Hello,

We are a small model-aircraft workshop selling through specialist dealers. Club racers keep asking for a ready-built FPV racing quadcopter in the five-inch propeller class, with parts they can replace. We expect to sell 2,000 a year.

The pilot brings the battery: four cells, 14.8 V, 1,300 mAh, 155 g, 72 x 35 x 30 mm, with an XT60 plug. Without it the craft should weigh no more than 380 g. With the propellers turning it must fit a 300 mm square. We want bursts of thrust of at least seven times the take-off weight, turns at 800 degrees a second and a two-minute heat on one pack.

The camera should tilt by hand anywhere from 5 to 40 degrees up and stay there. The picture goes to ordinary 5.8 GHz analogue goggles and mustn't fade when the craft banks. Control is by 2.4 GHz radio, and some pilots will want to screw on their own aerial with an SMA plug.

It flies outdoors in dry weather, in sun and grass dust. It should take the 50 g shock of a rough landing from any side. Worse crashes will break things, and spares are half our dealers' trade. So a propeller must come off with one spanner, a broken frame must be replaceable without a soldering iron, and a dealer must be able to change the turning half of a motor with hand tools. We want to make that half ourselves.

Parts and labour should come to no more than 130 euros. We can pay for a few small plastic moulds, but not for dies for metal parts, and our one moulding press has modest injection pressure. One person builds each craft at a bench.

Please send us a design we can build from.

Regards,
Purchasing

**Design reasoning**

## What the race asks of the structure

With an estimated 342 g of craft and the 155 g pack, take-off mass is 497 g, or 4.9 N. Seven times that is 34 N, so each of four rotors must give 8.5 N. I aim for 10 N.

Three load cases follow:

- **Full thrust:** 10 N up at each arm's end.
- **Fast turn:** a rotor of about 7 x 10⁻⁶ kg m² at 25,000 rpm (2,618 rad/s), turned at 800 degrees a second (14 rad/s), resists with 0.26 N m.
- **Landing:** about 40 g of motor and propeller at 50 g pushes with 20 N.

## Where the rotors and the pack go

| Choice | Taken | Alternative | Why it loses |
|---|---|---|---|
| Rotor spacing | True X, 195 mm diagonal | 245 mm, about the most that a 300 mm square allows | The lever from post to motor grows from 71 to 96 mm, a third more bending |
| Frame | One-piece base | Four bolted arms | More joints and screws, and a second plate to clamp them |
| Pack | Under the base | On top | The camera and antenna need the top, and a 72 mm pack overhangs a 51 mm pod |
| Speed control | One four-channel board | One on each arm | Four parts to buy, mount and wire |

Neighbouring motors stand 138 mm apart and the discs measure 127 mm, so the tips clear by 11 mm. All four motors have the same 69 mm lever in roll and pitch. Diagonal pairs turn alike, so their torques cancel in a hover.

## Arms that the price allows

Carbon laminate is the stiff choice. I take phenolic laminate because the cost limit and the spares trade both want a cheap base. It also doesn't conduct, which suits boards and aerials.

The base is 4 mm thick with 16 mm arms. The weakest section is at the post hole, where 12.8 mm of width remains: 12.8 x 4²/6 = 34 mm³. Full thrust gives 10 x 71 = 710 N mm, or 21 MPa. The fast turn raises that to 28 MPa, and the landing alone gives 41 MPa. The laminate breaks at about 100 MPa. At the hole's edge the stress is about twice as high: 57 MPa in the turn and 82 MPa in the landing. Repeated turns could start a crack there, so the arm must pass fatigue and drop tests or widen round the hole.

Stiffness is the price. At a modulus of 7 GPa an arm's end rises 2 mm at full thrust, and with its motor it rings near 60 Hz. Filters that cut so low a note also slow the controls, so fast turns must be flown before release; if tuning can't tame the arms, they need a thicker base or carbon.

A 2 mm doubler lies on the base under the posts and boards. Its window gives the battery strap room to pass.

## A motor that opens without a press

The propeller sits directly on an outrunner motor. I buy the wound stator, 22 x 5 mm and 2,300 rpm/V, with the bearings, magnets and small hardware. The base, shaft, bell cap and flux ring are made in the shop.

| Axis | Needs | Has |
|---|---|---|
| Rotor, burst | 0.11 N m at 25,000 rpm for 10 N (estimate), 28 A; 0.09 N m for the 8.5 N needed | 0.12 N m at 30 A |
| Rotor, lasting | About 8 A each over a two-minute heat | 0.07 N m at 18 A |
| Bearings | 0.26 N m over 7.7 mm, 34 N each | Two 3 x 8 x 4 mm ball bearings, about 180 N static each |
| Speed controller | 28 A a channel | 30 A, 35 A in bursts |
| Camera tilt | 0.03 N m at 50 g | About 0.05 N m of friction |

The shaft slides in its bearings. Thrust passes through a clip and shim into the lower bearing, whose outer ring meets a shoulder in the housing. With four screws out and the clip off, bell and shaft lift away together. Two flats on the shaft's flange lie in a slot of the bell cap, so the lock nut's drag can't turn the shaft in its press fit.

## Camera and aerials in a thin pod

Two side plates stand 28 mm apart on a floor and carry a sloping roof. Tabs and slots locate them, and three cross posts hold them together.

The camera pivots on two M2 screws. A wave washer under each head presses with 40 N. With friction of 0.3 at about 2.2 mm radius, the two sides hold 2 x 40 x 0.3 x 2.2 = 53 N mm. The lens weighs 4.5 g and its middle lies about 13.5 mm out, so at 50 g it turns with 30 N mm. The front cross posts stop the lens at 2 degrees down and 48 degrees up.

A four-lobed antenna gives circular polarisation, so that banking doesn't turn the signal out of line with the goggles. Its jack is nutted to a small plate, which keeps the antenna's load off the transmitter's board. The receiver has a whip on the right and an SMA socket on the left for the pilot's aerial.

## What 2,000 a year pays for

| Pieces | Material | Process | What it asks of the shape |
|---|---|---|---|
| Base, doubler, pod plates, antenna plate, guard plate | Phenolic laminate | Routed | Round slot ends, relieved inner corners |
| Posts, cross posts | Aluminium 6061-T6 | Turned, tapped | Plain round bar |
| Motor base | Aluminium 6061-T6 | Turned, milled | Open vents between four spokes |
| Bell cap | Aluminium 7075-T6 | Turned, milled | Windows open to the outside |
| Flux ring | Mild steel S235 | Turned from tube | Plain bore |
| Shaft | Steel 42CrMo4 | Turned, milled, hardened, ground | Plain journal |
| Propellers | PA6-GF30 | Moulded | 0.4 mm trailing edge, cored hub |
| Camera case and back | ABS | Moulded | Draft, even walls |
| Antenna shells | ASA, for sunlight | Moulded | A seam to weld |
| Antenna lobes | Copper | Bent wire | Constant section |
| Battery pad | EPDM | Die cut | One thickness |

Stator, bearings, magnets, speed controller, transmitter, receiver, lens and sensor board are bought. The power board and flight controller are to be our own; the model has only their outlines and holes, so circuits, parts and layouts have still to be drawn.

## Wiring that stays off the blades

The pack plugs upward into an XT60 under the power board's right-hand tab, so its lead stays below the arms. Two 14 AWG leads feed the speed controller. Three 20 AWG leads run in along each arm to its open pads. The flight controller hangs under the pod floor. The receiver's four wires share one plug and the left socket's lead has its own, so the right side plate comes off once both are unplugged. Soldered at both ends, the transmitter's two supply wires would tie the pod floor to its boards, so they plug into the transmitter. This plug and the receiver's are smaller than their 2.9 mm high sockets and pass the floor's 4 mm slot once its rubber grommet, which narrows it to 2.6 mm, is pushed out.

## Building it, and mending it

1. Fit doubler, pad, strap and posts to the base.
2. Screw on the finished motors and solder their twelve leads to the speed controller.
3. Add the power board, then solder its two feed leads.
4. Fit the equipped floor.
5. Lay the frame on its left side and add left plate, roof, antenna, camera and right plate.
6. Lay the guard plate on the battery pad and close the strap round it.
7. Fit the propellers last.

Motors, posts and the two stacked boards are all screwed to the base from below. The guard plate comes off first. Then sixteen motor screws, four post screws and four stack screws free the base, with every solder joint left alone. The new base needs a new stuck-on pad.

## Check against the brief

| Target | Verdict |
|---|---|
| 300 mm square | Met: 265 mm over the discs |
| 380 g without pack | Met on estimated weights: 342 g |
| Seven times weight | To be tested: 40 N estimated, 8.2 times |
| 800 degrees a second | To be tested: the bearings carry their 34 N, but the arms' fatigue and ringing are open |
| Two-minute heat | To be tested: 80% of the pack allows 31 A on average |
| Tilt from 5 to 40 degrees | Met: -2 to 48 degrees |
| Tilt stays put | To be tested: friction as above |
| 50 g from any side | Missed on its back: 0.497 kg x 490 m/s² = 244 N lands on the antenna and bends its stem. A springy stem must take its place and leave the blow to the pod; the pod's strength and the folded antenna's distance from the blades have to be worked out. Flat on its pack, to be tested: the arms see 41 MPa, twice that at the post hole. Missed at a slant on one arm's end: bent flatwise, the arm breaks at about 48 N, far below its share of the 244 N. The arms need a stronger section, such as thicker carbon, whose weight and price have to be worked out. A level blow from the side has still to be worked out too |
| Picture in banked turns | To be tested |
| Pilot's pack, SMA aerial, 2.4 GHz radio, 5.8 GHz goggles | Met: each has its own connector or radio; radio range to be tested |
| Dry weather, sun and dust | To be tested; bearings are shielded, motors open |
| Propeller with one spanner | Met: one M5 lock nut |
| Frame without soldering | Met: 24 screws free the base, and the six wires through the pod floor end in two plugs that pass its slot |
| Turning half of a motor | Met: the propeller nut, four screws and a clip; made in the shop except for magnets and small hardware |
| A few small moulds, no metal dies | No metal dies: met. Six small moulds, which have to be costed and put to the buyer; the propeller's thin edge is to be tested on the press |
| One builder at a bench | To be tested in a first build |
| 130 euros | Not shown: parts and labour must be priced and added up before release; phenolic plates and the single speed controller serve it |

The weak spots are my own trade-offs:

- Phenolic arms break in crashes that carbon would survive.
- The craft lands on its pack or, upside down, on its antenna. A stone can pierce a cell and set it alight, so a 2 mm guard plate covers the pack's underside. The same strap holds it, in a notch in each long edge. It weighs 7 g; drop tests must settle its thickness, and any more weight comes out of the 38 g still free.
- Full throttle takes 28 A a motor against 18 A lasting, so it is for bursts only.
- One dead channel means a new speed controller.
- The antenna plate's two screws stand on one line across the craft, so it is weakest against a fore-and-aft knock. Unless the springy stem takes that up, the plate needs a third screw.
- There is no fuse; unplugging the pack isolates it. A short can start a fire sooner than that, but a fuse that blows in flight drops the craft, so racing quadcopters go without. After building or mending, the first plug-in must go through a current limiter, with the propellers off.

The model that follows still lacks the springy antenna stem and arms that bear a slanted landing. Both hold up its release, since the brief's 50 g shock needs them. So do the guard plate's drop tests, since the plate guards against a burning pack, and the circuits of our two boards, the test flights of fast turns and the costing.

design.py (build123d, millimetres) builds the pieces and their assembly, and ends with product, the parts list, where each made piece names the folder of its shop programs. Its other words: bodies: what moves as one, the first standing still; joins: how the copies of a body hold; joints: a tree, each at 0 in the pose drawn; stops: copies that meet at the end of a range; cables: drawn only; order: each copy with the way it comes from, and how far; show: about six seconds of the product at work; yearly: how many are made in a year; spec: the ratings, loads, sizes and flows of such a product; drives: what moves each axis; tools: tool points with their payload; balances: it walks, flies, swims or balances; tolerances: datums, sizes and fits that matter, by piece. Part 1 of 2:

FILE: design.py
"""Five-inch true-X FPV racing quadcopter. The nose points to -x, the left side to -y."""
from math import acos, asin, atan2, cos, degrees, hypot, radians, sin, sqrt

from build123d import *


# Frame
DIAGONAL = 195
ARM_REACH = DIAGONAL / 2
ARM_W, WAIST_R = 16, 18
BASE_T, PLATE_T = 4, 2
M2_CLEAR, M3_CLEAR = 2.2, 3.2
WASHER_D, WASHER_T = 7, 0.5  # ISO 7089 M3
# Half of a motor pad about the motor's axis: along the arm, across it, corner radius
PAD = [(-21, ARM_W / 2, 30), (-8, 11.8, 35), (2, 12.2, 2), (4, 13.3, 2), (8, 12.9, 7), (12.3, 9.3, 1.5), (11.7, 5.9, 1.7), (14.9, 4.4, 1.5)]
PAD_TIP = (15.6, 0, 14)
CLIP_HOLE_D = 7.5
STRAP_W, STRAP_T, STRAP_Y = 15, 0.6, 10
STRAP_SLOT_L, STRAP_SLOT_W = 19, 2.5
CUSHION_T, CUSHION_REACH, CUSHION_WAIST, PAD_CORNER = 3, 36, 17, 2  # the battery pad reaches past the screw heads, so that a rocking pack can't meet them
HEAD_ROOM_D = 6
PACK_L, PACK_W, GUARD_T, GUARD_LIP = 72, 35, 2, 1.2  # the guard plate covers the pack's underside; its lips keep it from sliding out of the strap
BASE_Z = CUSHION_T + GUARD_T + STRAP_T  # with no pack it rests on its strap
DECK_Z = BASE_Z + BASE_T
DOUBLER_FRONT, DOUBLER_SIDE = (10.6, 0, 17), (0, 13, 14)
DOUBLER_EAR = [(26.5, 15.9, 3.5), (22.5, 21.6, 3.5), (13, 20, 8)]
DOUBLER_WINDOW = (19, 23)  # the strap lies in it
POST_D, POST_L, POST_X, POST_Y = 5, 20, 21, 17
POST_THREAD, POST_DRILLED, POST_CHAMFER, M3_CORE = 7, 9, 0.3, 2.5
POST_Z = DECK_Z + PLATE_T
FLOOR_Z = POST_Z + POST_L
FLOOR_TOP = FLOOR_Z + PLATE_T

# Pod: places in the side plate are (x, z) from the camera's pivot
POD_W = 28
PIVOT_Z = FLOOR_TOP + 15.5
NOSE_R, NOSE_RISE, BROW_R, TAIL_R = 23.3, 1, 12, 4
TOP_POST, LOW_POST = (-5, 20), (-15.5, -9.3)
SKIRT_W, SKIRT_DROP = 24.6, 4.7
SLOT_W, TAB_PLAY, RELIEF_R = 2.15, 0.8, 1.1  # round slot ends and reliefs leave room for square tabs
SLOT_LEAD = 0.3  # a lead-in for the tabs, on the side plates' inner faces
FLOOR_TAB, FLOOR_EAR_R, FLOOR_WING_Y = 11, 3.8, 18
FLOOR_WINDOW = [(-20, 0, 1.2), (-12, -7, 1.2), (-12, 7, 1.2)]
WIRE_SLOT_X, WIRE_SLOT, GROMMET_WALL = 5, (14, 4), 0.7
SOCKET_AT = (11, -3.1)
# Roof: places are (along, above) from the top cross post, down the roof's slope
ROOF_SLOPE = 29
ROOF_FROM, ROOF_L, ROOF_ABOVE, ROOF_TAB = 2.6, 29.8, 1.8, 3.6
ROOF_MID = ROOF_FROM + ROOF_L / 2
ROOF_WINDOW, ROOF_SLOT_Y, ROOF_SLOT_W = (17.5, 9), 10.2, 2.1
POD_EDGE, POD_TAIL = 5.2, 36
REAR_POST_ON_ROOF = (32.4, -0.8)
SIDE_SLOT_ABOVE = 0.6
TIE_HOLE_D, TIE_HOLES = 2.5, (-8.8, -16.8)

# Motor, size 2205; heights from its mounting face
MOTOR_D, MOTOR_H, SHAFT_TOP = 27.9, 16.7, 31.7
MOUNT_SPANS = (16, 19)  # the 16 x 19 M3 motor pattern
FOOT_H, FOOT_W, FOOT_BEVEL, RIM_T, RIM_IN_R, HUB_R = 4.3, 5.8, 1.3, 1.2, 12.6, 7
VENT_CORNER_R = 1.1
TUBE_D, TUBE_SHOULDER_D, TUBE_TOP, TUBE_BORE = 10, 11, 12, 6.6
BEARING_ID, BEARING_OD, BEARING_W, BEARING_SPLIT_D, BALL_D = 3, 8, 4, 4.6, 1.6  # 693ZZ
HOUSING_D = BEARING_OD - 0.005  # a light press that leaves the bearings their play
SHIM_D, SHIM_T = 4.5, 0.3
BEARING_ZS = (SHIM_T, TUBE_TOP - BEARING_W)
STATOR_D, STATOR_H, STATOR_Z, TEETH = 22, 5, 5.8, 12
YOKE_R, TOOTH_W, SHOE_W, SHOE_T, COIL_END = 6.2, 2.2, 4.4, 0.8, 1.3  # the magnets drive the teeth to 1.7 T
TAIL_D, TAIL_AT, TAIL_BEND, TAIL_END, TAIL_SLEEVE_D = 1, 8.2, 1.5, 12, 1.6
LEAD_D, LEAD_Z = 1.8, (FOOT_H - RIM_T) / 2
POLES, MAGNET_W, MAGNET_H, AIR_GAP = 14, 4.2, 6, 0.25
RING_Z, RING_TOP, RING_CHAMFER = 4.7, 12, 0.2
RING_BORE = 25.2  # the wall carries half a pole's flux at 1.5 T, under the steel's knee
CAP_SPIGOT, CAP_BORE, CAP_INSIDE, CAP_TOP_T, CAP_BEVEL = 1, RING_BORE - 2, 13.5, 1.2, 1.7
SPIGOT_D = RING_BORE + 0.04  # pressed into the flux ring
COMB_H, COMB_GAP = 2, MAGNET_W + 0.1  # the spigot goes on as a comb that spaces the magnets
CAP_GROOVE_W, CAP_GROOVE_CORNER = 6, 1
WINDOWS, WINDOW_Z, WINDOW_IN_R, RIB_W = 9, 12.7, 10.8, 2
JOURNAL_D, SHAFT_END = BEARING_ID - 0.012, -1.6  # it slides in the bearings, so the bell lifts off once the clip is out
CLIP_GROOVE_D, CLIP_GROOVE_W, CLIP_T = 2.3, 0.65, 0.6  # DIN 6799 2.3
COLLAR_D, FLANGE_D, FLANGE_T = 4.2, 8.6, 1
FLANGE_AF, KEY_W, SEAT_MOUTH = 6.5, 6.6, 0.2  # the flange's flats lie in a slot of the cap and bear the propeller nut's drag
SEAT_D, SEAT_PRESS, SEAT_TOP, SEAT_LEAD = 5.5, 0.02, MOTOR_H, 0.5  # the flange holds the cap square
PROP_SHAFT_D, PROP_PITCH, PROP_THREAD_L, TIP_CHAMFER = 5, 0.8, 11, 0.6  # M5 propeller shaft
LEAD_IN = 0.3
SLEEVE_FROM, SLEEVE_L = 11, 15

# Propeller, 5 x 4 inch; heights from the hub's underside
PROP_HUB_D, PROP_HUB_H, PROP_BORE, PROP_DRAFT, BLADES = 13.5, 6.8, 5.1, 0.6, 3
HUB_POCKET_R, HUB_POCKET_W, HUB_POCKET_DEEP, HUB_POCKET_ARC = 4.6, 1.5, 4.8, 70
BLADE_EDGE = 0.4  # the trailing edge, the thinnest that the mould fills; the nose is round
# Aerofoil: share of the chord from the nose, share of the thickness
AEROFOIL = [(0, 0), (0.015, 0.4), (0.06, 0.7), (0.15, 0.9), (0.3, 1), (0.5, 0.97), (0.7, 0.8), (0.9, 0.37), (1, 0)]
# radius, leading edge across and up, trailing edge across and up, thickness, camber; the root swells into the hub, and a spine of 1 mm or more feeds the edges
BLADE = [
    (3.6, 5.3, 5.3, -4.6, 1.6, 3.6, 0.1),
    (7, 5.7, 5.5, -4.4, 1.5, 2.8, 0.2),
    (11, 6.3, 5.7, -4.6, 1.2, 2.3, 0.3),
    (17, 7.2, 5.9, -5.2, 0.8, 2, 0.4),
    (25, 7.7, 6.1, -6.2, 0.6, 1.8, 0.4),
    (35, 7.7, 6.2, -7.1, 0.9, 1.6, 0.4),
    (45, 7.1, 6.2, -6.5, 1.9, 1.4, 0.3),
    (53, 6.2, 6.2, -5.3, 3.1, 1.25, 0.25),
    (58, 5.4, 6.1, -4.5, 3.7, 1.2, 0.2),
    (61, 4.7, 6, -3.9, 4, 1.15, 0.15),
    (62.6, 3.7, 5.8, -3, 4.3, 1.1, 0.1),
    (63.4, 2.2, 5.5, -1.6, 4.6, 1, 0.05),
]
NUT_AF, NUT_H, NUT_FLANGE_D, NUT_INSERT_D = 7.8, 6, 10.6, 6
# name, arm direction, hand (1 anticlockwise from above), angle of a blade, angle of a bell window
ROTORS = [
    ("rear right", 45, -1, -11, 3),
    ("front right", 135, 1, -22, 14),
    ("front left", 225, -1, -8.5, 11),
    ("rear left", 315, 1, 39, 23),
]

# Boards
STACK, BOARD_W, BOARD_T, BOARD_CORNER = 30.5, 36, 1.6, 2.5  # the 30.5 mm M3 stack pattern
LOW_SPACER, HIGH_SPACER = 2, 3
ESC_Z = POST_Z + LOW_SPACER
PDB_Z = ESC_Z + BOARD_T + HIGH_SPACER
PDB_TOP = PDB_Z + BOARD_T
PDB_RIM = 3
TAB_W, TAB_END = 17, 34.5
PLUG_TAB_W = 22  # the right tab carries the whole current
XT60_PITCH, XT60_Y, XT60_HOLE = 7.2, 30.2, 4.3  # XT60 battery plug; the left tab's holes are bare
XT60_SIZE, XT60_PIN_D, XT60_PIN_L = (16, 15.5, 8.1), 4.1, 2.6  # it is soldered under the right tab, mouth down
PILOT_D, PILOT_HOLE = 3.8, 3.9  # the spacers' pilots are soldered through the power board
FEED_D, FEED_HOLE, FEED_XS, FEED_YS, FEED_SKEW = 3.5, 3.2, (15, 10.5), (1, 7), 9.2  # two 14 AWG leads to the speed controller; their joints lie clear of its signal socket
ESC_TAB, ESC_FEED_X, ESC_FEED_PAD, ESC_SOCKET_Y = 6.5, 22.3, (4, 4.6), 8.3
PHASE_XS, PHASE_PAD, TINNED = (2.2, 6, 9.8), (2.8, 4), 0.2
CAN_D, CAN_L, CAN_Y, CAN_LEAD_X, CAN_PITCH, CAN_HOLE = 8, 12, 20, -8.5, 3.5, 0.9
CAN_BED, CAN_LIFT = (10, 7, 2.5), 0.4
PDB_WIRES = [(4, 9.6), (6, 10.4), (8, 11.2), (10, 12)]  # 5 V, ground, 9 V, battery sense; their joints lie clear of the speed controller's open motor pads
WIRE_HOLE = 0.8
FC_W, FC_T, FC_PATTERN, FC_SPACER = 27, 1, 20, 2.5  # the 20 mm M2 stack pattern
FC_Z = FLOOR_Z - FC_SPACER - FC_T
FC_WIRES = [(WIRE_SLOT_X, y) for y in (-5, -3, -1, 1, 3, 5)]  # 9 V, ground, then the receiver's four
VTX_SIZE, VTX_LIFT = (15, 15, 3.5), 0.5
SHELF_H, SHELF_LEG, SHELF_LEG_D, SHELF_NOSE_R, SHELF_EAR_R = 5, (5, 9.4), 3.5, 5.2, 2.4  # the antenna plate
RX_W, RX_ON_ROOF, TAPE_T, RX_T = 11, (29, -13.5), 1, 0.8
RX_SOCKET_AT, RX_SOCKET, RX_PORTS, RX_PORT_H = (-2.3, -3.3), (6, 4.2, 2.9), [(3.6, 3.4), (3.6, 0.2)], 2.2
WHIP_ON_ROOF, WHIP_D, WHIP_L, WHIP_FLANGE = (27, -4.6), 2.4, 36, (4.4, 1.2)  # its outer 31 mm are a quarter wave at 2.4 GHz

# Camera: z along the lens from the pivot, x up
TILT = 38
CAMERA_W, CAMERA_WALL, CAMERA_CORNER, CAMERA_DRAFT = 25, 1.2, 3, 1
CASE_RIM, CASE_SHOULDER, CASE_FRONT, CASE_NOSE_W = -3.8, 4, 8.5, 17
COLLAR_OD, COLLAR_TOP, LENS_THREAD, LENS_PITCH = 15, 11, 12, 0.5  # M12 x 0.5 lens mount
LUG_W, LUG_IN, INSERT_D, INSERT_L = 6, 10.8, 3, 3
WAVE_WASHER_T = 0.5
CASE_SCREWS, CASE_BOSS_D, CASE_PILOT, CASE_PILOT_TOP = [(8.5, 8), (-8.5, -8)], 3.8, 1.35, 3.2
SENSOR_Z, SENSOR_T, SENSOR_SIZE = -2.6, 1, (21.6, 19.4)
CAMERA_SOCKET_AT, CAMERA_SOCKET = (-2.5, -6.5), (3.4, 5.4)
LOCK_RING_D, LOCK_RING_H = 15.6, 2.2
LENS_D, LENS_HEAD_Z, LENS_TOP, LENS_BACK = 14, 17.5, 22, 5

# Antenna: heights in the cap from the end of its neck
SMA_D, SMA_PITCH, SMA_AF = 6.35, 0.706, 8  # SMA, 1/4-36
ANTENNA_X, JACK_H, PLUG_GRIP = 15.3, 14, 4.5
JACK_HOLE_D, JACK_NUT_H = 6.5, 2
COAX_D, COAX_RISE, COAX_BENDS = 3.7, 6.2, [(12, 34), (134, 22)]  # radius and angle of each bend
SOCKET_OUT = 7.4
CAP_D, CAP_SEAM, CAP_H, CAP_WALL, NECK_D, DISH_Z = 32.4, 12.8, 24.3, 1.1, 6, 8.6
SEAM_BEVEL = 0.25
CAP_LIP = 1
LOBES, LOBE_R, LOBE_HALF, LOBE_CORNER, LOBE_START, LOBE_SKEW, LOBE_Z, LOBE_WIRE = 4, 13.2, 55, 1.2, 2.25, 27, 16, 0.8  # each lobe is one wavelength round at 5.8 GHz and stands free of both shells

UP = (Align.CENTER, Align.CENTER, Align.MIN)
DOWN = (Align.CENTER, Align.CENTER, Align.MAX)


def turned(x, y, angle):
    a = radians(angle)
    return x * cos(a) - y * sin(a), x * sin(a) + y * cos(a)


def on_roof(along, above):
    x, z = turned(along, above, -ROOF_SLOPE)
    return TOP_POST[0] + x, TOP_POST[1] + z


def four(x, y):
    return [(x, y), (-x, y), (-x, -y), (x, -y)]


def outline(corners):
    """A face through corners (x, y) or (x, y, radius)."""
    with BuildSketch(mode=Mode.PRIVATE) as sketch:
        with BuildLine():
            FilletPolyline([c[:2] for c in corners], radius=[c[2] if len(c) > 2 else 0 for c in corners], close=True)
        make_face()
    face = sketch.sketch.face()
    return face if face.normal_at().Z > 0 else -face


def section(corners):
    """The same as (radius, height) corners, stood up for revolving about z."""
    return Plane.XZ * outline(corners)


def both_ways(quarter):
    """The corners of a whole outline from those of its first quadrant."""
    half = quarter + [(-x, y, r) for x, y, r in quarter[::-1] if x]
    return half + [(x, -y, r) for x, y, r in half[::-1] if y]


REAR_POST = on_roof(*REAR_POST_ON_ROOF)
CROSS_POSTS = [TOP_POST, LOW_POST, REAR_POST]
MOUNT_HOLES = [turned(MOUNT_SPANS[k % 2] / 2, 0, 45 + 90 * k) for k in range(4)]
POSTS, STACK_HOLES, FC_HOLES = four(POST_X, POST_Y), four(STACK / 2, STACK / 2), four(FC_PATTERN / 2, FC_PATTERN / 2)
SHELF_HOLES = [(ANTENNA_X + SHELF_LEG[0], side * SHELF_LEG[1]) for side in (1, -1)]
LEFT_PINS, RIGHT_PINS = ([(-XT60_PITCH / 2, y), (XT60_PITCH / 2, y)] for y in (-XT60_Y, XT60_Y))
FEED_HOLES = list(zip(FEED_XS, FEED_YS))
ESC_FEEDS = [(ESC_FEED_X, y - FEED_SKEW) for y in FEED_YS]
CAN_LEADS = [(side * CAN_PITCH / 2, CAN_Y + CAN_LEAD_X) for side in (-1, 1)]
# Slots for the floor's tab and the roof's two: middle, length, angle
TAB_SLOTS = [((0, FLOOR_TOP - PIVOT_Z - PLATE_T / 2), FLOOR_TAB + 2 * TAB_PLAY, 0),
             *[(on_roof(ROOF_MID + end * (ROOF_L - ROOF_TAB) / 2, ROOF_ABOVE + PLATE_T / 2), ROOF_TAB + 2 * TAB_PLAY, -ROOF_SLOPE) for end in (1, -1)]]
CUSHION = both_ways([(ARM_W / 2 / sin(radians(45)), 0, WAIST_R), *[(*turned(CUSHION_REACH, side * ARM_W / 2, 45), PAD_CORNER) for side in (-1, 1)],
                     (CUSHION_WAIST / 2, CUSHION_WAIST / 2 + ARM_W / 2 / sin(radians(45)), PAD_CORNER), (CUSHION_WAIST / 2, CUSHION_WAIST / 2, 1)])




def make_base():
    pad = [(ARM_REACH + u, v, r) for u, v, r in PAD + [PAD_TIP]]
    arm = [(u, -v, r) for u, v, r in pad[:-1]] + pad[::-1] + [(ARM_W / 2, ARM_W / 2, WAIST_R)]
    with BuildPart() as base:
        with BuildSketch():
            add(outline([(*turned(u, v, angle), r) for _, angle, *_ in ROTORS for u, v, r in arm]))
            with PolarLocations(ARM_REACH, len(ROTORS), 45):
                Circle(CLIP_HOLE_D / 2, mode=Mode.SUBTRACT)
                with Locations(MOUNT_HOLES):
                    Circle(M3_CLEAR / 2, mode=Mode.SUBTRACT)
            with Locations(POSTS + STACK_HOLES):
                Circle(M3_CLEAR / 2, mode=Mode.SUBTRACT)
            with Locations((0, STRAP_Y), (0, -STRAP_Y)):
                SlotOverall(STRAP_SLOT_L, STRAP_SLOT_W, mode=Mode.SUBTRACT)
        extrude(amount=BASE_T)
    return base.part


def make_doubler():
    with BuildPart() as doubler:
        with BuildSketch():
            add(outline(both_ways([DOUBLER_FRONT, *DOUBLER_EAR, DOUBLER_SIDE])))
            with Locations(POSTS + STACK_HOLES):
                Circle(M3_CLEAR / 2, mode=Mode.SUBTRACT)
            RectangleRounded(*DOUBLER_WINDOW, 2, mode=Mode.SUBTRACT)
        extrude(amount=PLATE_T)
    return doubler.part


def make_pod_floor():
    front, notch, side = POST_X + FLOOR_EAR_R, SKIRT_W / 2 + 0.1, POD_W / 2
    ear_y, wing = POST_Y + FLOOR_EAR_R, POST_X - FLOOR_EAR_R - 0.2
    quarter = [(front, ear_y, FLOOR_EAR_R), (wing + 1.6, ear_y, 2), (wing - 0.6, FLOOR_WING_Y, 2), (notch, FLOOR_WING_Y, 1), (notch, side, 0), (FLOOR_TAB / 2, side, 0), (FLOOR_TAB / 2, side + PLATE_T, 0)]
    with BuildPart() as floor:
        with BuildSketch():
            add(outline(both_ways(quarter)))
            with Locations(four(notch - RELIEF_R, side) + four(FLOOR_TAB / 2 + RELIEF_R, side)):
                Circle(RELIEF_R, mode=Mode.SUBTRACT)
            with Locations(POSTS):
                Circle(M3_CLEAR / 2, mode=Mode.SUBTRACT)
            with Locations(FC_HOLES + SHELF_HOLES):
                Circle(M2_CLEAR / 2, mode=Mode.SUBTRACT)
            add(outline(FLOOR_WINDOW), mode=Mode.SUBTRACT)
            with Locations((WIRE_SLOT_X, 0)):
                SlotOverall(*WIRE_SLOT, rotation=90, mode=Mode.SUBTRACT)
        extrude(amount=PLATE_T)
    return floor.part


def side_plate(left):
    sill, reach = FLOOR_TOP - PIVOT_Z, 60
    with BuildPart() as plate:
        with BuildSketch() as sketch:
            with Locations((0, NOSE_RISE)):
                Circle(NOSE_R)
            add(outline([(0, sill), on_roof(POD_TAIL, -25), on_roof(POD_TAIL, POD_EDGE), on_roof(ROOF_MID, POD_EDGE)]))
            add(outline([on_roof(-reach, POD_EDGE), on_roof(POD_TAIL, POD_EDGE), on_roof(POD_TAIL, -reach), on_roof(-reach, -reach)]), mode=Mode.INTERSECT)
            with Locations((0, sill)):
                Rectangle(reach, reach, align=(Align.CENTER, Align.MAX), mode=Mode.SUBTRACT)
                Rectangle(SKIRT_W, SKIRT_DROP, align=(Align.CENTER, Align.MAX))
            fillet(sketch.vertices().sort_by(Axis.Y)[-1], BROW_R)
            fillet(sketch.vertices().sort_by(Axis.X)[-1], TAIL_R)
            fillet(sketch.vertices().group_by(Axis.Y)[0], 1)
            with Locations([(side * (SKIRT_W / 2 + RELIEF_R), sill) for side in (1, -1)]):
                Circle(RELIEF_R, mode=Mode.SUBTRACT)
            for middle, length, angle in TAB_SLOTS:
                with Locations(middle):
                    SlotOverall(length, SLOT_W, rotation=angle, mode=Mode.SUBTRACT)
            with Locations(on_roof(ROOF_MID, SIDE_SLOT_ABOVE)):
                SlotOverall(ROOF_WINDOW[0], ROOF_SLOT_W, rotation=-ROOF_SLOPE, mode=Mode.SUBTRACT)
            with Locations(CROSS_POSTS):
                Circle(M3_CLEAR / 2, mode=Mode.SUBTRACT)
            with Locations([on_roof(REAR_POST_ON_ROOF[0], above) for above in TIE_HOLES]):
                Circle(TIE_HOLE_D / 2, mode=Mode.SUBTRACT)
            Circle(M2_CLEAR / 2, mode=Mode.SUBTRACT)
            with Locations(SOCKET_AT if left else on_roof(*WHIP_ON_ROOF)):  # the socket's hole is tapped 1/4-36
                Circle((SMA_D if left else TIE_HOLE_D) / 2, mode=Mode.SUBTRACT)
        extrude(amount=PLATE_T)
        inner = plate.faces().sort_by(Axis.Z)[0 if left else -1]
        mouths = [min(inner.inner_wires(), key=lambda w: (w.bounding_box().center() - Vector(middle)).length) for middle, _, _ in TAB_SLOTS]
        chamfer([edge for mouth in mouths for edge in mouth.edges()], SLOT_LEAD)
    return plate.part


def make_left_side_plate():
    return side_plate(left=True)


def make_right_side_plate():
    return side_plate(left=False)


def make_antenna_plate():
    """The transmitter's jack is nutted in it, so that a knock on the antenna goes into the frame."""
    x, y = SHELF_LEG
    with BuildPart() as plate:
        with BuildSketch() as sketch:
            Circle(SHELF_NOSE_R)
            with Locations((x, 0)):
                SlotCenterToCenter(2 * y, 2 * SHELF_EAR_R, rotation=90)
            fillet(sketch.vertices().filter_by(lambda v: abs(v.Y) < SHELF_NOSE_R and 0 < v.X < x), 4)
            Circle(JACK_HOLE_D / 2, mode=Mode.SUBTRACT)
            with Locations((x, y), (x, -y)):
                Circle(M2_CLEAR / 2, mode=Mode.SUBTRACT)
        extrude(amount=PLATE_T)
    return plate.part


def make_roof():
    bay = ROOF_L - 2 * ROOF_TAB
    with BuildPart() as roof:
        with BuildSketch():
            Rectangle(ROOF_L, POD_W + 2 * PLATE_T)
            with GridLocations(0, POD_W + PLATE_T, 1, 2):
                Rectangle(bay, PLATE_T, mode=Mode.SUBTRACT)
            with Locations(four(bay / 2 - RELIEF_R, POD_W / 2)):
                Circle(RELIEF_R, mode=Mode.SUBTRACT)
            RectangleRounded(*ROOF_WINDOW, RELIEF_R, mode=Mode.SUBTRACT)
            with GridLocations(0, 2 * ROOF_SLOT_Y, 1, 2):
                SlotOverall(ROOF_WINDOW[0], ROOF_SLOT_W, mode=Mode.SUBTRACT)
        extrude(amount=PLATE_T)
    return roof.part


def post(length):
    # Tapped M3 at both ends; the diamond knurl is drawn plain
    with BuildPart() as part:
        Cylinder(POST_D / 2, length, align=UP)
        chamfer(part.edges().filter_by(GeomType.CIRCLE), POST_CHAMFER)
        for end in (Plane.XY.offset(length), Plane(origin=(0, 0, 0), z_dir=(0, 0, -1))):
            with Locations(end):
                Cylinder(1.5, POST_THREAD, align=DOWN, mode=Mode.SUBTRACT)
                Cylinder(M3_CORE / 2, POST_DRILLED, align=DOWN, mode=Mode.SUBTRACT)
    return part.part


def make_post():
    return post(POST_L)


def make_cross_post():
    return post(POD_W)


def make_battery_pad():
    with BuildPart() as pad:
        with BuildSketch():
            add(outline(CUSHION))
            for stack_hole, post_hole in zip(STACK_HOLES, POSTS):
                with BuildLine(mode=Mode.PRIVATE):
                    heads = Line(stack_hole, post_hole)
                SlotArc(heads, HEAD_ROOM_D, mode=Mode.SUBTRACT)
        extrude(amount=CUSHION_T)
    return pad.part


def make_guard_plate():
    """It lies between the pack and the strap, which runs in a notch in each long edge."""
    edge, notch = PACK_W / 2 + GUARD_LIP, STRAP_W / 2 + 1
    with BuildPart() as guard:
        with BuildSketch():
            add(outline(both_ways([(PACK_L / 2, edge, PAD_CORNER), (notch, edge, 0), (notch, PACK_W / 2, 1)])))
        extrude(amount=GUARD_T)
    return guard.part


def make_battery_strap():
    # Closed on the guard plate with no pack in it; its spare length is left off. z = 0 is the base's underside
    wide, low = 2 * STRAP_Y - STRAP_T, CUSHION_T + GUARD_T
    with BuildPart() as strap:
        with BuildSketch(Plane.YZ):
            for more, mode in ((STRAP_T, Mode.ADD), (0, Mode.SUBTRACT)):
                with Locations((0, -low - more)):
                    Rectangle(wide + 2 * more, BASE_T + low + 2 * more, align=(Align.CENTER, Align.MIN), mode=mode)
                    Rectangle(PACK_W + 2 * more, low - STRAP_T + 2 * more, align=(Align.CENTER, Align.MIN), mode=mode)
        extrude(amount=STRAP_W / 2, both=True)
    return strap.part


# ---------------------------------------------------------------- motor


def between_spokes(r_in, r_out, spoke_w, count, outer_corners):
    """The room between two neighbouring spokes, lying about +x."""
    with BuildSketch(mode=Mode.PRIVATE) as room:
        Circle(r_out)
        Circle(r_in, mode=Mode.SUBTRACT)
        apex, far = spoke_w / 2 / sin(radians(180 / count)), 2 * r_out
        x, y = turned(far, 0, 180 / count)
        Polygon((apex, 0), (apex + x, -y), (apex + x, y), align=None, mode=Mode.INTERSECT)
        fillet([v for v in room.vertices() if abs(v.Y) > 0.1 and (outer_corners or hypot(v.X, v.Y) < r_in + 0.1)], VENT_CORNER_R)
    return room.sketch.face()


def base_vent():
    return between_spokes(HUB_R, RIM_IN_R, FOOT_W, 4, True)


def base_relief():
    return between_spokes(HUB_R, MOTOR_D / 2 + 3, FOOT_W, 4, False)


def bell_window():
    return between_spokes(WINDOW_IN_R, MOTOR_D / 2 + 3, RIB_W, WINDOWS, False)


def motor_base_profile():
    r, seat, (low, high), c = MOTOR_D / 2, HOUSING_D / 2, BEARING_ZS, LEAD_IN
    return [(seat + c, 0), (r - FOOT_BEVEL, 0), (r, FOOT_BEVEL), (r, FOOT_H), (TUBE_SHOULDER_D / 2, FOOT_H), (TUBE_SHOULDER_D / 2, STATOR_Z), (TUBE_D / 2, STATOR_Z),
            (TUBE_D / 2, TUBE_TOP - c), (TUBE_D / 2 - c, TUBE_TOP), (seat + c, TUBE_TOP), (seat, TUBE_TOP - c), (seat, high), (TUBE_BORE / 2, high),
            (TUBE_BORE / 2, low + BEARING_W), (seat, low + BEARING_W), (seat, c)]


def make_motor_base():
    with BuildPart() as base:
        revolve(section(motor_base_profile()), Axis.Z)
        for room, height in ((base_relief(), FOOT_H - RIM_T), (base_vent(), FOOT_H)):
            with BuildSketch():
                with PolarLocations(0, 4):
                    add(room)
            extrude(amount=height, mode=Mode.SUBTRACT)
        with Locations(MOUNT_HOLES):
            Cylinder(1.5, FOOT_H, align=UP, mode=Mode.SUBTRACT)
    return base.part


def make_stator_core():
    with BuildPart() as core:
        with BuildSketch():
            with PolarLocations(STATOR_D / 2, TEETH):
                Rectangle(STATOR_D / 2 - YOKE_R + 0.5, TOOTH_W, align=(Align.MAX, Align.CENTER))
                Rectangle(SHOE_T, SHOE_W, align=(Align.MAX, Align.CENTER))
            Circle(STATOR_D / 2, mode=Mode.INTERSECT)
            Circle(YOKE_R)
            Circle(TUBE_D / 2 + 0.015, mode=Mode.SUBTRACT)
        extrude(amount=STATOR_H)
    return core.part


def tail_path(top):
    """Down from that height through a vent of the base, and out along the arm; z = 0 is the stator's underside."""
    with BuildLine(mode=Mode.PRIVATE) as path:
        FilletPolyline((-TAIL_AT, 0, top), (-TAIL_AT, 0, LEAD_Z - STATOR_Z), (-TAIL_END, 0, LEAD_Z - STATOR_Z), radius=TAIL_BEND)
    return path.wire()


def make_joint_sleeve():
    """Heat-shrink over one tail and its joint, from the coil to the lead's own insulation."""
    path = tail_path(-COIL_END - 0.05)
    with BuildPart() as sleeve:
        with BuildSketch(Plane(path @ 0, z_dir=path % 0)):
            Circle(TAIL_SLEEVE_D / 2)
            Circle(TAIL_D / 2, mode=Mode.SUBTRACT)
        sweep(path=path)
    return sleeve.part


def make_winding():
    """Twelve coils, their crossovers under the teeth, and the three tails that the leads are soldered to."""
    inner, outer = YOKE_R + 0.2, STATOR_D / 2 - SHOE_T - 0.1
    with BuildPart(mode=Mode.PRIVATE) as coil:
        for x, wide, end in ((inner, 3.1, COIL_END - 0.3), (outer, 4.8, COIL_END)):
            with BuildSketch(Plane.YZ.offset(x)):
                with Locations((0, STATOR_H / 2)):
                    RectangleRounded(wide, STATOR_H + 2 * end, 1.3)
        loft()
        Box(STATOR_D, TOOTH_W, STATOR_H, align=(Align.MIN, Align.CENTER, Align.MIN), mode=Mode.SUBTRACT)
    path = tail_path(0.4 - COIL_END)
    with BuildPart(mode=Mode.PRIVATE) as tail:
        with BuildSketch(Plane(path @ 0, z_dir=path % 0)):
            Circle(TAIL_D / 2)
        sweep(path=path)
    with BuildPart() as winding:
        with PolarLocations(0, TEETH):
            add(coil.part)
        with BuildSketch(Plane.XY.offset(0.1 - COIL_END)):
            Circle(TAIL_AT + TAIL_D)
            Circle(TAIL_AT - TAIL_D, mode=Mode.SUBTRACT)
        extrude(amount=0.6)
        with GridLocations(0, LEAD_D, 1, 3):
            add(tail.part)
    return winding.part


def ring(bore, outside, high):
    with BuildPart() as part:
        Cylinder(outside / 2, high, align=UP)
        Hole(bore / 2)
    return part.part


def ball_track(play):
    return Pos(0, 0, BEARING_W / 2) * Torus((BEARING_ID + BEARING_OD) / 4, BALL_D / 2 + play, mode=Mode.PRIVATE)


def make_bearing_outer():
    with BuildPart() as outer:
        add(ring(BEARING_SPLIT_D + 0.1, BEARING_OD, BEARING_W))
        add(ball_track(0))
    return outer.part


def make_bearing_inner():
    with BuildPart() as inner:
        add(ring(BEARING_ID, BEARING_SPLIT_D, BEARING_W))
        add(ball_track(0.02), mode=Mode.SUBTRACT)
    return inner.part


def make_shim():
    return ring(BEARING_ID + 0.05, SHIM_D, SHIM_T)


def make_clip():
    with BuildPart() as clip:
        with BuildSketch():
            Circle(3)
            Circle(CLIP_GROOVE_D / 2, mode=Mode.SUBTRACT)
            Polygon((0, -0.97), (1, -0.97), (3, -1.5), (3, 1.5), (1, 0.97), (0, 0.97), align=None, mode=Mode.SUBTRACT)
        extrude(amount=CLIP_T)
    return clip.part


def make_flux_ring():
    with BuildPart() as flux_ring:
        Cylinder(MOTOR_D / 2, RING_TOP - RING_Z, align=UP)
        Hole(RING_BORE / 2)
        chamfer(flux_ring.faces().sort_by(Axis.Z)[-1].edges(), RING_CHAMFER)
    return flux_ring.part


def make_magnet():
    with BuildPart() as magnet:
        with BuildSketch():
            Circle(RING_BORE / 2 - 0.02)
            Circle(STATOR_D / 2 + AIR_GAP, mode=Mode.SUBTRACT)
            Rectangle(RING_BORE, MAGNET_W, align=(Align.MIN, Align.CENTER), mode=Mode.INTERSECT)
        extrude(amount=MAGNET_H)
    return magnet.part


def make_bell_cap():
    r, spigot, bore, low, c = MOTOR_D / 2, SPIGOT_D / 2, SEAT_D / 2, RING_TOP - CAP_SPIGOT - COMB_H, LEAD_IN
    hub, far, top = CAP_INSIDE - FLANGE_T, CAP_BORE / 2, MOTOR_H - CAP_TOP_T
    profile = [(bore, hub), (far - CAP_GROOVE_W, hub), (far - CAP_GROOVE_W, top, CAP_GROOVE_CORNER), (far, top, CAP_GROOVE_CORNER), (far, low), (spigot - c, low), (spigot, low + c),
               (spigot, RING_TOP), (r, RING_TOP), (r, MOTOR_H - CAP_BEVEL), (r - CAP_BEVEL, MOTOR_H), (bore, MOTOR_H)]
    with BuildPart() as cap:
        revolve(section(profile), Axis.Z)
        with BuildSketch(Plane.XY.offset(low)):
            with PolarLocations(far, POLES):
                Rectangle(3, COMB_GAP)
        extrude(amount=COMB_H, mode=Mode.SUBTRACT)
        with BuildSketch(Plane.XY.offset(hub)):
            Rectangle(CAP_BORE - CAP_GROOVE_W, KEY_W)
        extrude(amount=FLANGE_T, mode=Mode.SUBTRACT)
        with Locations((0, 0, CAP_INSIDE)):
            Cone(bore + SEAT_MOUTH, bore, SEAT_MOUTH, align=UP, mode=Mode.SUBTRACT)
        window = bell_window()
        with BuildSketch(Plane.XY.offset(WINDOW_Z)):
            with PolarLocations(0, WINDOWS):
                add(window)
        extrude(amount=MOTOR_H - WINDOW_Z, mode=Mode.SUBTRACT)
    return cap.part


def make_shaft():
    """Right-hand M5 on all four motors; the nuts lock by their nylon inserts."""
    j, groove, seat, tip, c = JOURNAL_D / 2, CLIP_GROOVE_D / 2, (SEAT_D + SEAT_PRESS) / 2, PROP_SHAFT_D / 2, LEAD_IN
    flange = CAP_INSIDE - FLANGE_T
    profile = [(0, SHAFT_END), (j - c, SHAFT_END), (j, SHAFT_END + c), (j, -CLIP_GROOVE_W), (groove, -CLIP_GROOVE_W), (groove, 0), (j, 0), (j, TUBE_TOP),
               (COLLAR_D / 2, TUBE_TOP), (COLLAR_D / 2, flange), (FLANGE_D / 2, flange), (FLANGE_D / 2, CAP_INSIDE), (seat, CAP_INSIDE), (seat, SEAT_TOP - SEAT_LEAD),
               (tip, SEAT_TOP), (tip, SHAFT_TOP - TIP_CHAMFER), (tip - TIP_CHAMFER, SHAFT_TOP), (0, SHAFT_TOP)]
    with BuildPart() as shaft:
        revolve(section(profile), Axis.Z)
        with BuildSketch(Plane.XY.offset(flange)):
            Rectangle(FLANGE_D + 1, FLANGE_D + 1)
            Rectangle(FLANGE_D + 1, FLANGE_AF, mode=Mode.SUBTRACT)
        extrude(amount=FLANGE_T, mode=Mode.SUBTRACT)
    return shaft.part


def make_lead_sleeve():
    with BuildPart() as sleeve:
        with BuildSketch(Plane.YZ):
            SlotCenterToCenter(2 * LEAD_D, 2 * LEAD_Z)
            SlotCenterToCenter(2 * LEAD_D, LEAD_D, mode=Mode.SUBTRACT)
        extrude(amount=SLEEVE_L)
    return sleeve.part


# ---------------------------------------------------------------- propellers


def camber_point(row, s, hand):
    """A point of a blade section's middle line; s runs from the trailing edge (0) to the leading edge (1)."""
    r, lead_y, lead_z, trail_y, trail_z, _, camber = row
    return Vector(r, hand * (trail_y + (lead_y - trail_y) * s), trail_z + (lead_z - trail_z) * s + 4 * camber * s * (1 - s))


def blade_section(row, hand):
    """One curve from the trailing edge over the back, round the nose and along the face."""
    way_round = [(x, share, 1) for x, share in AEROFOIL[:0:-1]] + [(x, share, -1) for x, share in AEROFOIL]
    points = [camber_point(row, 1 - x, hand) + Vector(0, 0, side * (share * (row[5] - 0.3 * BLADE_EDGE) + x * BLADE_EDGE) / 2) for x, share, side in way_round]
    skin = Edge.make_spline(points, parameters=[1 - side * sqrt(x) for x, _, side in way_round])
    return Face(Wire([skin, Edge.make_line(points[-1], points[0])]))


def propeller(hand):
    lean = PROP_HUB_H * sin(radians(PROP_DRAFT))
    with BuildPart(mode=Mode.PRIVATE) as blade:
        loft([blade_section(row, hand) for row in BLADE])
    with BuildPart() as prop:
        Cone(PROP_HUB_D / 2, PROP_HUB_D / 2 - lean, PROP_HUB_H, align=UP)
        fillet(prop.edges().sort_by(Axis.Z)[-1], 0.5)
        with PolarLocations(0, BLADES):
            add(blade.part)
        Hole(PROP_BORE / 2)
        for k in range(BLADES):
            for z, wide in ((0, HUB_POCKET_W), (HUB_POCKET_DEEP, HUB_POCKET_W - 0.2)):
                with BuildSketch(Plane.XY.offset(z)):
                    with BuildLine(mode=Mode.PRIVATE):
                        arc = CenterArc((0, 0), HUB_POCKET_R, 360 / BLADES * k - HUB_POCKET_ARC / 2, HUB_POCKET_ARC)
                    SlotArc(arc, wide)
            loft(mode=Mode.SUBTRACT)
    return prop.part


def make_propeller_cw():
    return propeller(-1)


def make_propeller_ccw():
    return propeller(1)


def make_propeller_nut():
    r, bore, corner, crown = NUT_FLANGE_D / 2, PROP_SHAFT_D / 2, NUT_AF * 0.56, NUT_AF / 2 - 0.2
    with BuildPart() as nut:
        with BuildSketch():
            RegularPolygon(NUT_AF / 2, 6, major_radius=False)
        extrude(amount=NUT_H)
        revolve(section([(bore, 0), (corner, 0), (corner, 4), (crown, 4.5), (crown, NUT_H, 0.7), (bore, NUT_H)]), Axis.Z, mode=Mode.INTERSECT)
        revolve(section([(bore, 0), (r, 0), (r, 0.8, 0.3), (crown, 1.7), (bore, 1.7)]), Axis.Z)
        with Locations((0, 0, NUT_H)):  # the crown is rolled over the nylon insert
            Cylinder(NUT_INSERT_D / 2, 0.4, align=DOWN, mode=Mode.SUBTRACT)
    return nut.part


# ---------------------------------------------------------------- boards


def make_power_board():
    half = STACK / 2 + PDB_RIM
    side = [(TAB_W / 2, -TAB_END, 2), (TAB_W / 2, -half, 1), (half, -half, PDB_RIM), (half, half, PDB_RIM), (PLUG_TAB_W / 2, half, 1), (PLUG_TAB_W / 2, TAB_END, 4)]
    with BuildPart() as board:
        with BuildSketch():
            add(outline(side + [(-x, y, r) for x, y, r in side[::-1]]))
            for places, d in ((STACK_HOLES, PILOT_HOLE), (LEFT_PINS + RIGHT_PINS, XT60_HOLE), (FEED_HOLES, FEED_HOLE), (CAN_LEADS, CAN_HOLE), (PDB_WIRES, WIRE_HOLE)):
                with Locations(places):
                    Circle(d / 2, mode=Mode.SUBTRACT)
        extrude(amount=BOARD_T)
    return board.part


def make_flight_controller():
    with BuildPart() as board:
        with BuildSketch():
            RectangleRounded(FC_W, FC_W, BOARD_CORNER)
            for places, d in ((FC_HOLES, M2_CLEAR), (FC_WIRES, WIRE_HOLE)):
                with Locations(places):
                    Circle(d / 2, mode=Mode.SUBTRACT)
        extrude(amount=FC_T)
    return board.part


def make_speed_controller():
    """Six open motor pads on each side, four bridges of six MOSFETs between them, battery pads and signal socket at the tail, controllers underneath."""
    (_, first), (_, second) = ESC_FEEDS
    with BuildPart() as board:
        with BuildSketch():
            RectangleRounded(BOARD_W, BOARD_W, BOARD_CORNER)
            with Locations((BOARD_W / 2, (first + second) / 2)):
                RectangleRounded(2 * ESC_TAB, second - first + ESC_FEED_PAD[1] + 1, 1)
            with Locations(STACK_HOLES):
                Circle(M3_CLEAR / 2, mode=Mode.SUBTRACT)
        extrude(amount=BOARD_T)
        with BuildSketch(Plane.XY.offset(BOARD_T)):
            with Locations([place for x in PHASE_XS for place in four(x, (BOARD_W - PHASE_PAD[1]) / 2 - TINNED)]):
                Rectangle(*PHASE_PAD)
            with Locations(ESC_FEEDS):
                Rectangle(*ESC_FEED_PAD)
        extrude(amount=TINNED)
        with Locations([(x, y, BOARD_T) for px in PHASE_XS for x, y in four(px, 11) + four(px, 7)]):
            Box(3.3, 3.3, 0.9, align=UP)
        with Locations([(x, y, 0) for x, y in four(10, 9) + four(10, 3)]):
            Box(4, 4, 0.9, align=DOWN)
        with Locations((BOARD_W / 2 - 2.2, ESC_SOCKET_Y, BOARD_T)):
            Box(4.4, 7, 2.8, align=UP)
    return board.part


def make_capacitor():
    middle = CAN_LIFT + CAN_D / 2
    with BuildPart() as can:  # it lies on the board with its leads bent down through it
        with Locations((0, 0, middle)):
            Cylinder(CAN_D / 2, CAN_L, rotation=(0, 90, 0))
        fillet(can.edges().filter_by(GeomType.CIRCLE), 0.6)
        for side in (1, -1):
            y = side * CAN_PITCH / 2
            with BuildLine() as lead:
                FilletPolyline((1 - CAN_L / 2, y, middle), (CAN_LEAD_X, y, middle), (CAN_LEAD_X, y, -BOARD_T - 0.6), radius=1.2)
            with BuildSketch(Plane(lead.line @ 0, z_dir=lead.line % 0)):
                Circle(0.3)
            sweep()
    return can.part


def make_capacitor_bed():
    """A bead of silicone that carries the can, so that its leads don't."""
    with BuildPart() as bed:
        Box(*CAN_BED, align=UP)
        with Locations((0, 0, CAN_LIFT + CAN_D / 2)):
            Cylinder(CAN_D / 2, CAN_L, rotation=(0, 90, 0), mode=Mode.SUBTRACT)
    return bed.part


def make_battery_plug():
    """XT60 for boards, its mouth toward -z; two cut corners key it against a reversed pack."""
    (long, wide, thick), key, wall = XT60_SIZE, 2.6, 0.7
    with BuildPart() as plug:
        with BuildSketch() as shell:
            Rectangle(wide, thick)
            chamfer(shell.vertices().group_by(Axis.X)[-1], key)
        extrude(amount=-long)
        with BuildSketch(Plane.XY.offset(-long)):
            offset(shell.sketch_local, -wall, kind=Kind.INTERSECTION)
        extrude(amount=long / 2, mode=Mode.SUBTRACT)
        with GridLocations(XT60_PITCH, 0, 2, 1):
            Cylinder(1.75, long - 1, align=DOWN)  # 3.5 mm contacts
            Cylinder(XT60_PIN_D / 2, XT60_PIN_L, align=UP)
    return plug.part


def make_grommet():
    (long, wide), wall = WIRE_SLOT, GROMMET_WALL
    with BuildPart() as grommet:
        for z in (-wall, PLATE_T):
            with BuildSketch(Plane.XY.offset(z)):
                SlotOverall(long + 2 * wall, wide + 2 * wall, rotation=90)
            extrude(amount=wall)
        with BuildSketch():
            SlotOverall(long, wide, rotation=90)
        extrude(amount=PLATE_T)
        with BuildSketch():
            SlotOverall(long - 2 * wall, wide - 2 * wall, rotation=90)
        extrude(amount=PLATE_T + wall, both=True, mode=Mode.SUBTRACT)
    return grommet.part


def make_stack_spacer():
    return ring(M3_CLEAR, 5.5, LOW_SPACER)


def make_solder_spacer():
    with BuildPart() as spacer:
        with BuildSketch():
            RegularPolygon(2.4, 6, major_radius=False, rotation=30)
        extrude(amount=HIGH_SPACER)
        Cylinder(PILOT_D / 2, HIGH_SPACER + BOARD_T, align=UP)
        Hole(1.5)
    return spacer.part


def make_controller_spacer():
    return ring(M2_CLEAR, 4, FC_SPACER)


def make_shelf_spacer():
    return ring(M2_CLEAR, SHELF_LEG_D, SHELF_H)


def make_video_transmitter():
    with BuildPart() as vtx:  # a shielded module with its SMA bulkhead jack standing on it
        with BuildSketch(Plane.XY.offset(VTX_LIFT)):
            with Locations((0.5, 0)):
                RectangleRounded(*VTX_SIZE[:2], 1)
        extrude(amount=VTX_SIZE[2])
        with Locations((0, 0, VTX_LIFT)):
            Box(SMA_AF, SMA_AF, SHELF_H - VTX_LIFT, align=UP)
            Cylinder(SMA_D / 2, JACK_H - VTX_LIFT, align=UP)
    return vtx.part


def make_jack_nut():
    with BuildPart() as nut:
        with BuildSketch():
            RegularPolygon(SMA_AF / 2, 6, major_radius=False)
            Circle(SMA_D / 2, mode=Mode.SUBTRACT)
        extrude(amount=JACK_NUT_H)
    return nut.part


def make_receiver():
    with BuildPart() as receiver:  # board, radio chip, four-way socket and two U.FL ports
        Box(RX_W, RX_W, RX_T, align=UP)
        with Locations((-1.5, 2.5, RX_T)):
            Box(4, 4, 0.9, align=UP)
        with Locations((*RX_SOCKET_AT, RX_T)):
            Box(*RX_SOCKET, align=UP)
        with Locations(RX_PORTS):
            Cylinder(1, RX_PORT_H, align=UP)
    return receiver.part


def make_receiver_aerial():
    with BuildPart() as whip:
        Cylinder(WHIP_D / 2, PLATE_T + WHIP_L, align=UP)
        fillet(whip.edges().sort_by(Axis.Z)[-1], WHIP_D / 3)
        Cylinder(WHIP_FLANGE[0] / 2, WHIP_FLANGE[1], align=DOWN)
    return whip.part


def make_receiver_tape():
    with BuildPart() as tape:
        with BuildSketch():
            RectangleRounded(RX_W, RX_W, PAD_CORNER)
        extrude(amount=TAPE_T)
    return tape.part


def make_aerial_socket():
    """The receiver's SMA socket for an outside aerial; z = 0 is the side plate's inner face."""
    r, top = SMA_D / 2, PLATE_T + SOCKET_OUT
    profile = [(0, -6), (2.4, -6), (2.4, 0), (r, 0), (r, top - 0.4), (r - 0.4, top), (2.3, top), (2.3, top - 1.9), (0.5, top - 1.9), (0.5, top - 4), (0, top - 4)]
    with BuildPart() as socket:
        revolve(section(profile), Axis.Z)
        with BuildSketch():
            RegularPolygon(SMA_AF / 2, 6, major_radius=False)
        extrude(amount=-1.2)
    return socket.part


# ---------------------------------------------------------------- camera


def case_body(wall):
    """The case's outside, or with a wall the room in it."""
    lean = 2 * (CASE_SHOULDER - CASE_RIM) * sin(radians(CAMERA_DRAFT))
    levels = [(CASE_RIM, CAMERA_W, CAMERA_CORNER), (CASE_SHOULDER - wall / 2, CAMERA_W - lean, CAMERA_CORNER), (CASE_FRONT - wall, CASE_NOSE_W + wall, 5)]
    with BuildPart(mode=Mode.PRIVATE) as body:
        for z, wide, corner in levels:
            with BuildSketch(Plane.XY.offset(z)):
                RectangleRounded(wide - 2 * wall, wide - 2 * wall, corner - wall)
        loft(ruled=True)
        if wall:
            fillet(body.faces().sort_by(Axis.Z)[-1].edges(), wall / 2)
    return body.part


def make_camera_case():
    seat = SENSOR_Z + SENSOR_T
    with BuildPart(mode=Mode.PRIVATE) as room:
        add(case_body(CAMERA_WALL))
        with BuildSketch(Plane.XY.offset(seat)):
            with Locations([Pos(x, y) * Rot(0, 0, degrees(atan2(y, x))) for x, y in CASE_SCREWS]):
                Circle(CASE_BOSS_D / 2)
                Rectangle(CASE_BOSS_D + 1, CAMERA_WALL, align=(Align.MIN, Align.CENTER))
        extrude(amount=CASE_FRONT - seat, taper=-CAMERA_DRAFT, mode=Mode.SUBTRACT)
        with BuildSketch(Plane.XY.offset(CASE_RIM)):
            with GridLocations(0, 2 * LUG_IN + 4, 1, 2):
                RectangleRounded(LUG_W, 4, 1)
        extrude(amount=CASE_FRONT - CASE_RIM, taper=-CAMERA_DRAFT, mode=Mode.SUBTRACT)
    with BuildPart() as case:
        add(case_body(0))
        with Locations((0, 0, CASE_FRONT)):
            Cone(COLLAR_OD / 2, COLLAR_OD / 2 - 0.1, COLLAR_TOP - CASE_FRONT, align=UP)
        with BuildSketch(Plane.XZ):
            add(outline([(LUG_W / 2 + 0.15, CASE_RIM), (LUG_W / 2, LUG_W / 2, LUG_W / 2 - 0.2), (-LUG_W / 2, LUG_W / 2, LUG_W / 2 - 0.2), (-LUG_W / 2 - 0.15, CASE_RIM)]))
        extrude(amount=POD_W / 2, both=True)
        add(room.part, mode=Mode.SUBTRACT)
        Cylinder(LENS_THREAD / 2, COLLAR_TOP, align=UP, mode=Mode.SUBTRACT)
        with Locations([(x, y, seat) for x, y in CASE_SCREWS]):
            Cylinder(CASE_PILOT / 2, CASE_PILOT_TOP - seat, align=UP, mode=Mode.SUBTRACT)
        Cylinder(INSERT_D / 2, POD_W, rotation=(90, 0, 0), mode=Mode.SUBTRACT)
    return case.part

def make_camera_back():
    with BuildPart() as back:
        with BuildSketch(Plane.XY.offset(CASE_RIM)):
            RectangleRounded(CAMERA_W, CAMERA_W, CAMERA_CORNER)
        extrude(amount=-CAMERA_WALL, taper=CAMERA_DRAFT)
        chamfer(back.faces().sort_by(Axis.Z)[0].edges(), 0.5)
        with Locations([(x, y, CASE_RIM) for x, y in CASE_SCREWS]):
            Cone(CASE_BOSS_D / 2 + 0.05, CASE_BOSS_D / 2, SENSOR_Z - CASE_RIM, align=UP)
        fillet(back.edges(Select.LAST).group_by(Axis.Z)[0], CAMERA_WALL / 4)
        with Locations([(x, y, CASE_RIM) for x, y in CASE_SCREWS]):
            Hole(1)
        with BuildSketch(Plane.XY.offset(CASE_RIM)):
            with Locations(CAMERA_SOCKET_AT):
                RectangleRounded(CAMERA_SOCKET[0] + 0.6, CAMERA_SOCKET[1] + 0.6, 0.5)
        extrude(amount=-CAMERA_WALL, mode=Mode.SUBTRACT)
    return back.part


def make_sensor_board():
    with BuildPart() as board:  # image sensor in front, video and supply socket behind
        with BuildSketch(Plane.XY.offset(SENSOR_Z)):
            RectangleRounded(*SENSOR_SIZE, 2)
            with Locations(CASE_SCREWS):
                Circle(1, mode=Mode.SUBTRACT)
        extrude(amount=SENSOR_T)
        with Locations((0, 0, SENSOR_Z)):
            Box(10, 10, SENSOR_T + 1.6, align=UP)
        with Locations((*CAMERA_SOCKET_AT, SENSOR_Z)):
            Box(*CAMERA_SOCKET, 3.4, align=DOWN)
    return board.part


def make_lens():
    barrel, head = LENS_THREAD / 2, LENS_D / 2
    profile = [(0, LENS_BACK), (barrel, LENS_BACK), (barrel, LENS_HEAD_Z), (head, LENS_HEAD_Z), (head, LENS_TOP, 0.4), (5, LENS_TOP), (4.6, LENS_TOP - 0.9), (0, LENS_TOP - 0.9)]
    with BuildPart() as lens:
        revolve(section(profile), Axis.Z)
        revolve(section([(0, LENS_TOP - 1), (4.2, LENS_TOP - 1), (2, LENS_TOP - 0.2, 8), (0, LENS_TOP - 0.2)]), Axis.Z)
    return lens.part


def make_lock_ring():
    with BuildPart() as lock_ring:
        with BuildSketch():
            Circle(LOCK_RING_D / 2)
            Circle(LENS_THREAD / 2, mode=Mode.SUBTRACT)
            with PolarLocations(LOCK_RING_D / 2 + 0.1, 24, 7.5):
                Circle(0.55, mode=Mode.SUBTRACT)
        extrude(amount=LOCK_RING_H)
    return lock_ring.part


def make_insert():
    with BuildPart() as insert:
        Cylinder(INSERT_D / 2, INSERT_L, align=DOWN)
        Hole(1)
    return insert.part


# ---------------------------------------------------------------- antenna


def coax_path():
    """From the face of the jack to the end of the cap's neck."""
    with BuildLine(mode=Mode.PRIVATE) as path:
        last = Line((0, 0), (0, COAX_RISE))
        for radius, angle in COAX_BENDS:
            last = JernArc(last @ 1, last % 1, radius, -angle)
    return Plane.XZ * path.wire(), Pos((last @ 1).X, 0, (last @ 1).Y) * Rot(0, sum(angle for _, angle in COAX_BENDS), 0)


def make_antenna_coax():
    """Sleeved semi-rigid cable; at its tip the shield ends and the core carries a feed cap."""
    path, neck = coax_path()
    r = COAX_D / 2
    tip = [(0, 0), (r, 0), (r, LOBE_Z - 0.4), (0.5, LOBE_Z - 0.4), (0.5, LOBE_Z + 0.4), (r, LOBE_Z + 0.4), (r, LOBE_Z + 2), (0, LOBE_Z + 2)]
    with BuildPart(mode=Mode.PRIVATE) as feed:
        revolve(section(tip), Axis.Z)
    with BuildPart() as coax:
        with BuildSketch():
            Circle(r)
        sweep(path=path)
        add(neck * feed.part)
    return coax.part


def make_antenna_plug():
    with BuildPart() as plug:
        with BuildSketch(Plane.XY.offset(-PLUG_GRIP)):
            RegularPolygon(SMA_AF / 2, 6, major_radius=False)
        extrude(amount=PLUG_GRIP + 2.5)
        Cylinder(2.4, 6, align=UP)
        Cylinder(SMA_D / 2, PLUG_GRIP, align=DOWN, mode=Mode.SUBTRACT)
        Cylinder(COAX_D / 2, 6, align=UP, mode=Mode.SUBTRACT)
    return plug.part


def dish_profile():
    r, neck, bore, lip = CAP_D / 2, NECK_D / 2, COAX_D / 2 + 0.08, CAP_D / 2 - CAP_WALL - 0.15
    outside = [(bore, 0), (neck - 0.05, 0), (neck + 0.1, DISH_Z, 3.5), (r - 0.4, DISH_Z + 0.9, 2.8), (r, CAP_SEAM - SEAM_BEVEL), (r - SEAM_BEVEL, CAP_SEAM), (lip, CAP_SEAM), (lip - 0.05, CAP_SEAM + CAP_LIP)]
    return outside + [(lip - CAP_LIP, CAP_SEAM + CAP_LIP), (lip - CAP_LIP - 0.1, DISH_Z + 0.9 + CAP_WALL, 1.2), (bore + 0.12, DISH_Z + CAP_WALL, 3.5)]


def dome_profile():
    r, crown = CAP_D / 2, 13.1
    outside = [(r, CAP_SEAM), (r - 0.3, CAP_SEAM + 4.2, 15), (crown, CAP_H - 0.2, 4), (0, CAP_H)]
    inside = [(0, CAP_H - CAP_WALL), (crown - 0.75, CAP_H - 0.2 - CAP_WALL, 2.9), (r - 0.3 - CAP_WALL, CAP_SEAM + 4, 13)]
    return outside + inside + [(r - CAP_WALL, CAP_SEAM)]


def make_antenna_dish():
    with BuildPart() as dish:
        revolve(section(dish_profile()), Axis.Z)
    return dish.part


def make_antenna_dome():
    with BuildPart() as dome:
        revolve(section(dome_profile()), Axis.Z)
    return dome.part


def lobe_bends():
    """The length of a leg, then radius and angle of each bend."""
    corner = degrees(asin(LOBE_CORNER / (LOBE_R - LOBE_CORNER)))
    leg = (LOBE_R - LOBE_CORNER) * cos(radians(corner)) - LOBE_START
    return leg, [(LOBE_CORNER, 90 + corner), (LOBE_R, 2 * (LOBE_HALF - corner)), (LOBE_CORNER, 90 + corner)]


def make_antenna_lobe():
    leg, bends = lobe_bends()
    with BuildPart() as lobe:
        with BuildLine() as path:
            last = PolarLine(turned(LOBE_START, 0, -LOBE_HALF), leg, -LOBE_HALF)
            for radius, angle in bends:
                last = JernArc(last @ 1, last % 1, radius, angle)
            Line(last @ 1, turned(LOBE_START, 0, LOBE_HALF))
        with BuildSketch(Plane(path.line @ 0, z_dir=path.line % 0)):
            Circle(LOBE_WIRE / 2)
        sweep()
    return lobe.part


# ---------------------------------------------------------------- standard fasteners


def screw(d, length, head, socket_af=None):
    """head: (radius, height) corners from the rim to the crown; a hexagon socket, or else a cross recess."""
    top = head[-1][1]
    with BuildPart() as part:
        revolve(section([(0, -length), (d * 0.38, -length), (d / 2, d * 0.12 - length), (d / 2, 0), *head, (0, top)]), Axis.Z)
        with BuildSketch(Plane.XY.offset(top)):
            if socket_af:
                RegularPolygon(socket_af / 2, 6, major_radius=False)
            else:
                Rectangle(d, d / 4)
                Rectangle(d / 4, d)
        extrude(amount=-0.6 * top, mode=Mode.SUBTRACT)
    return part.part


def make_button_screw(length):
    return screw(3, length, [(2.85, 0), (2.85, 0.3), (2.2, 1.25, 2), (1.2, 1.65)], 2)


def make_pan_screw(length):
    return screw(2, length, [(2, 0), (2, 1.1, 0.5), (1.2, 1.6)])


def make_case_screw():
    return screw(1.7, 7, [(1.6, 0), (1.6, 1, 0.4), (1.1, 1.4)])


def make_motor_washer():
    return ring(M3_CLEAR, WASHER_D, WASHER_T)


def make_pivot_washer():
    """A wave washer, drawn flat: it keeps the friction that holds the tilt."""
    return ring(M2_CLEAR, 5, WAVE_WASHER_T)


def make_controller_nut():
    with BuildPart() as nut:
        with BuildSketch():
            RegularPolygon(2, 6, major_radius=False)
            Circle(1, mode=Mode.SUBTRACT)
        extrude(amount=1.6)
    return nut.part


# ---------------------------------------------------------------- places

FLIP = Rot(180, 0, 0)
MOTORS = [Rot(0, 0, arm) * Pos(ARM_REACH, 0, DECK_Z) for _, arm, *_ in ROTORS]
BELLS = [Pos(m.position) * Rot(0, 0, rotor[4]) for m, rotor in zip(MOTORS, ROTORS)]
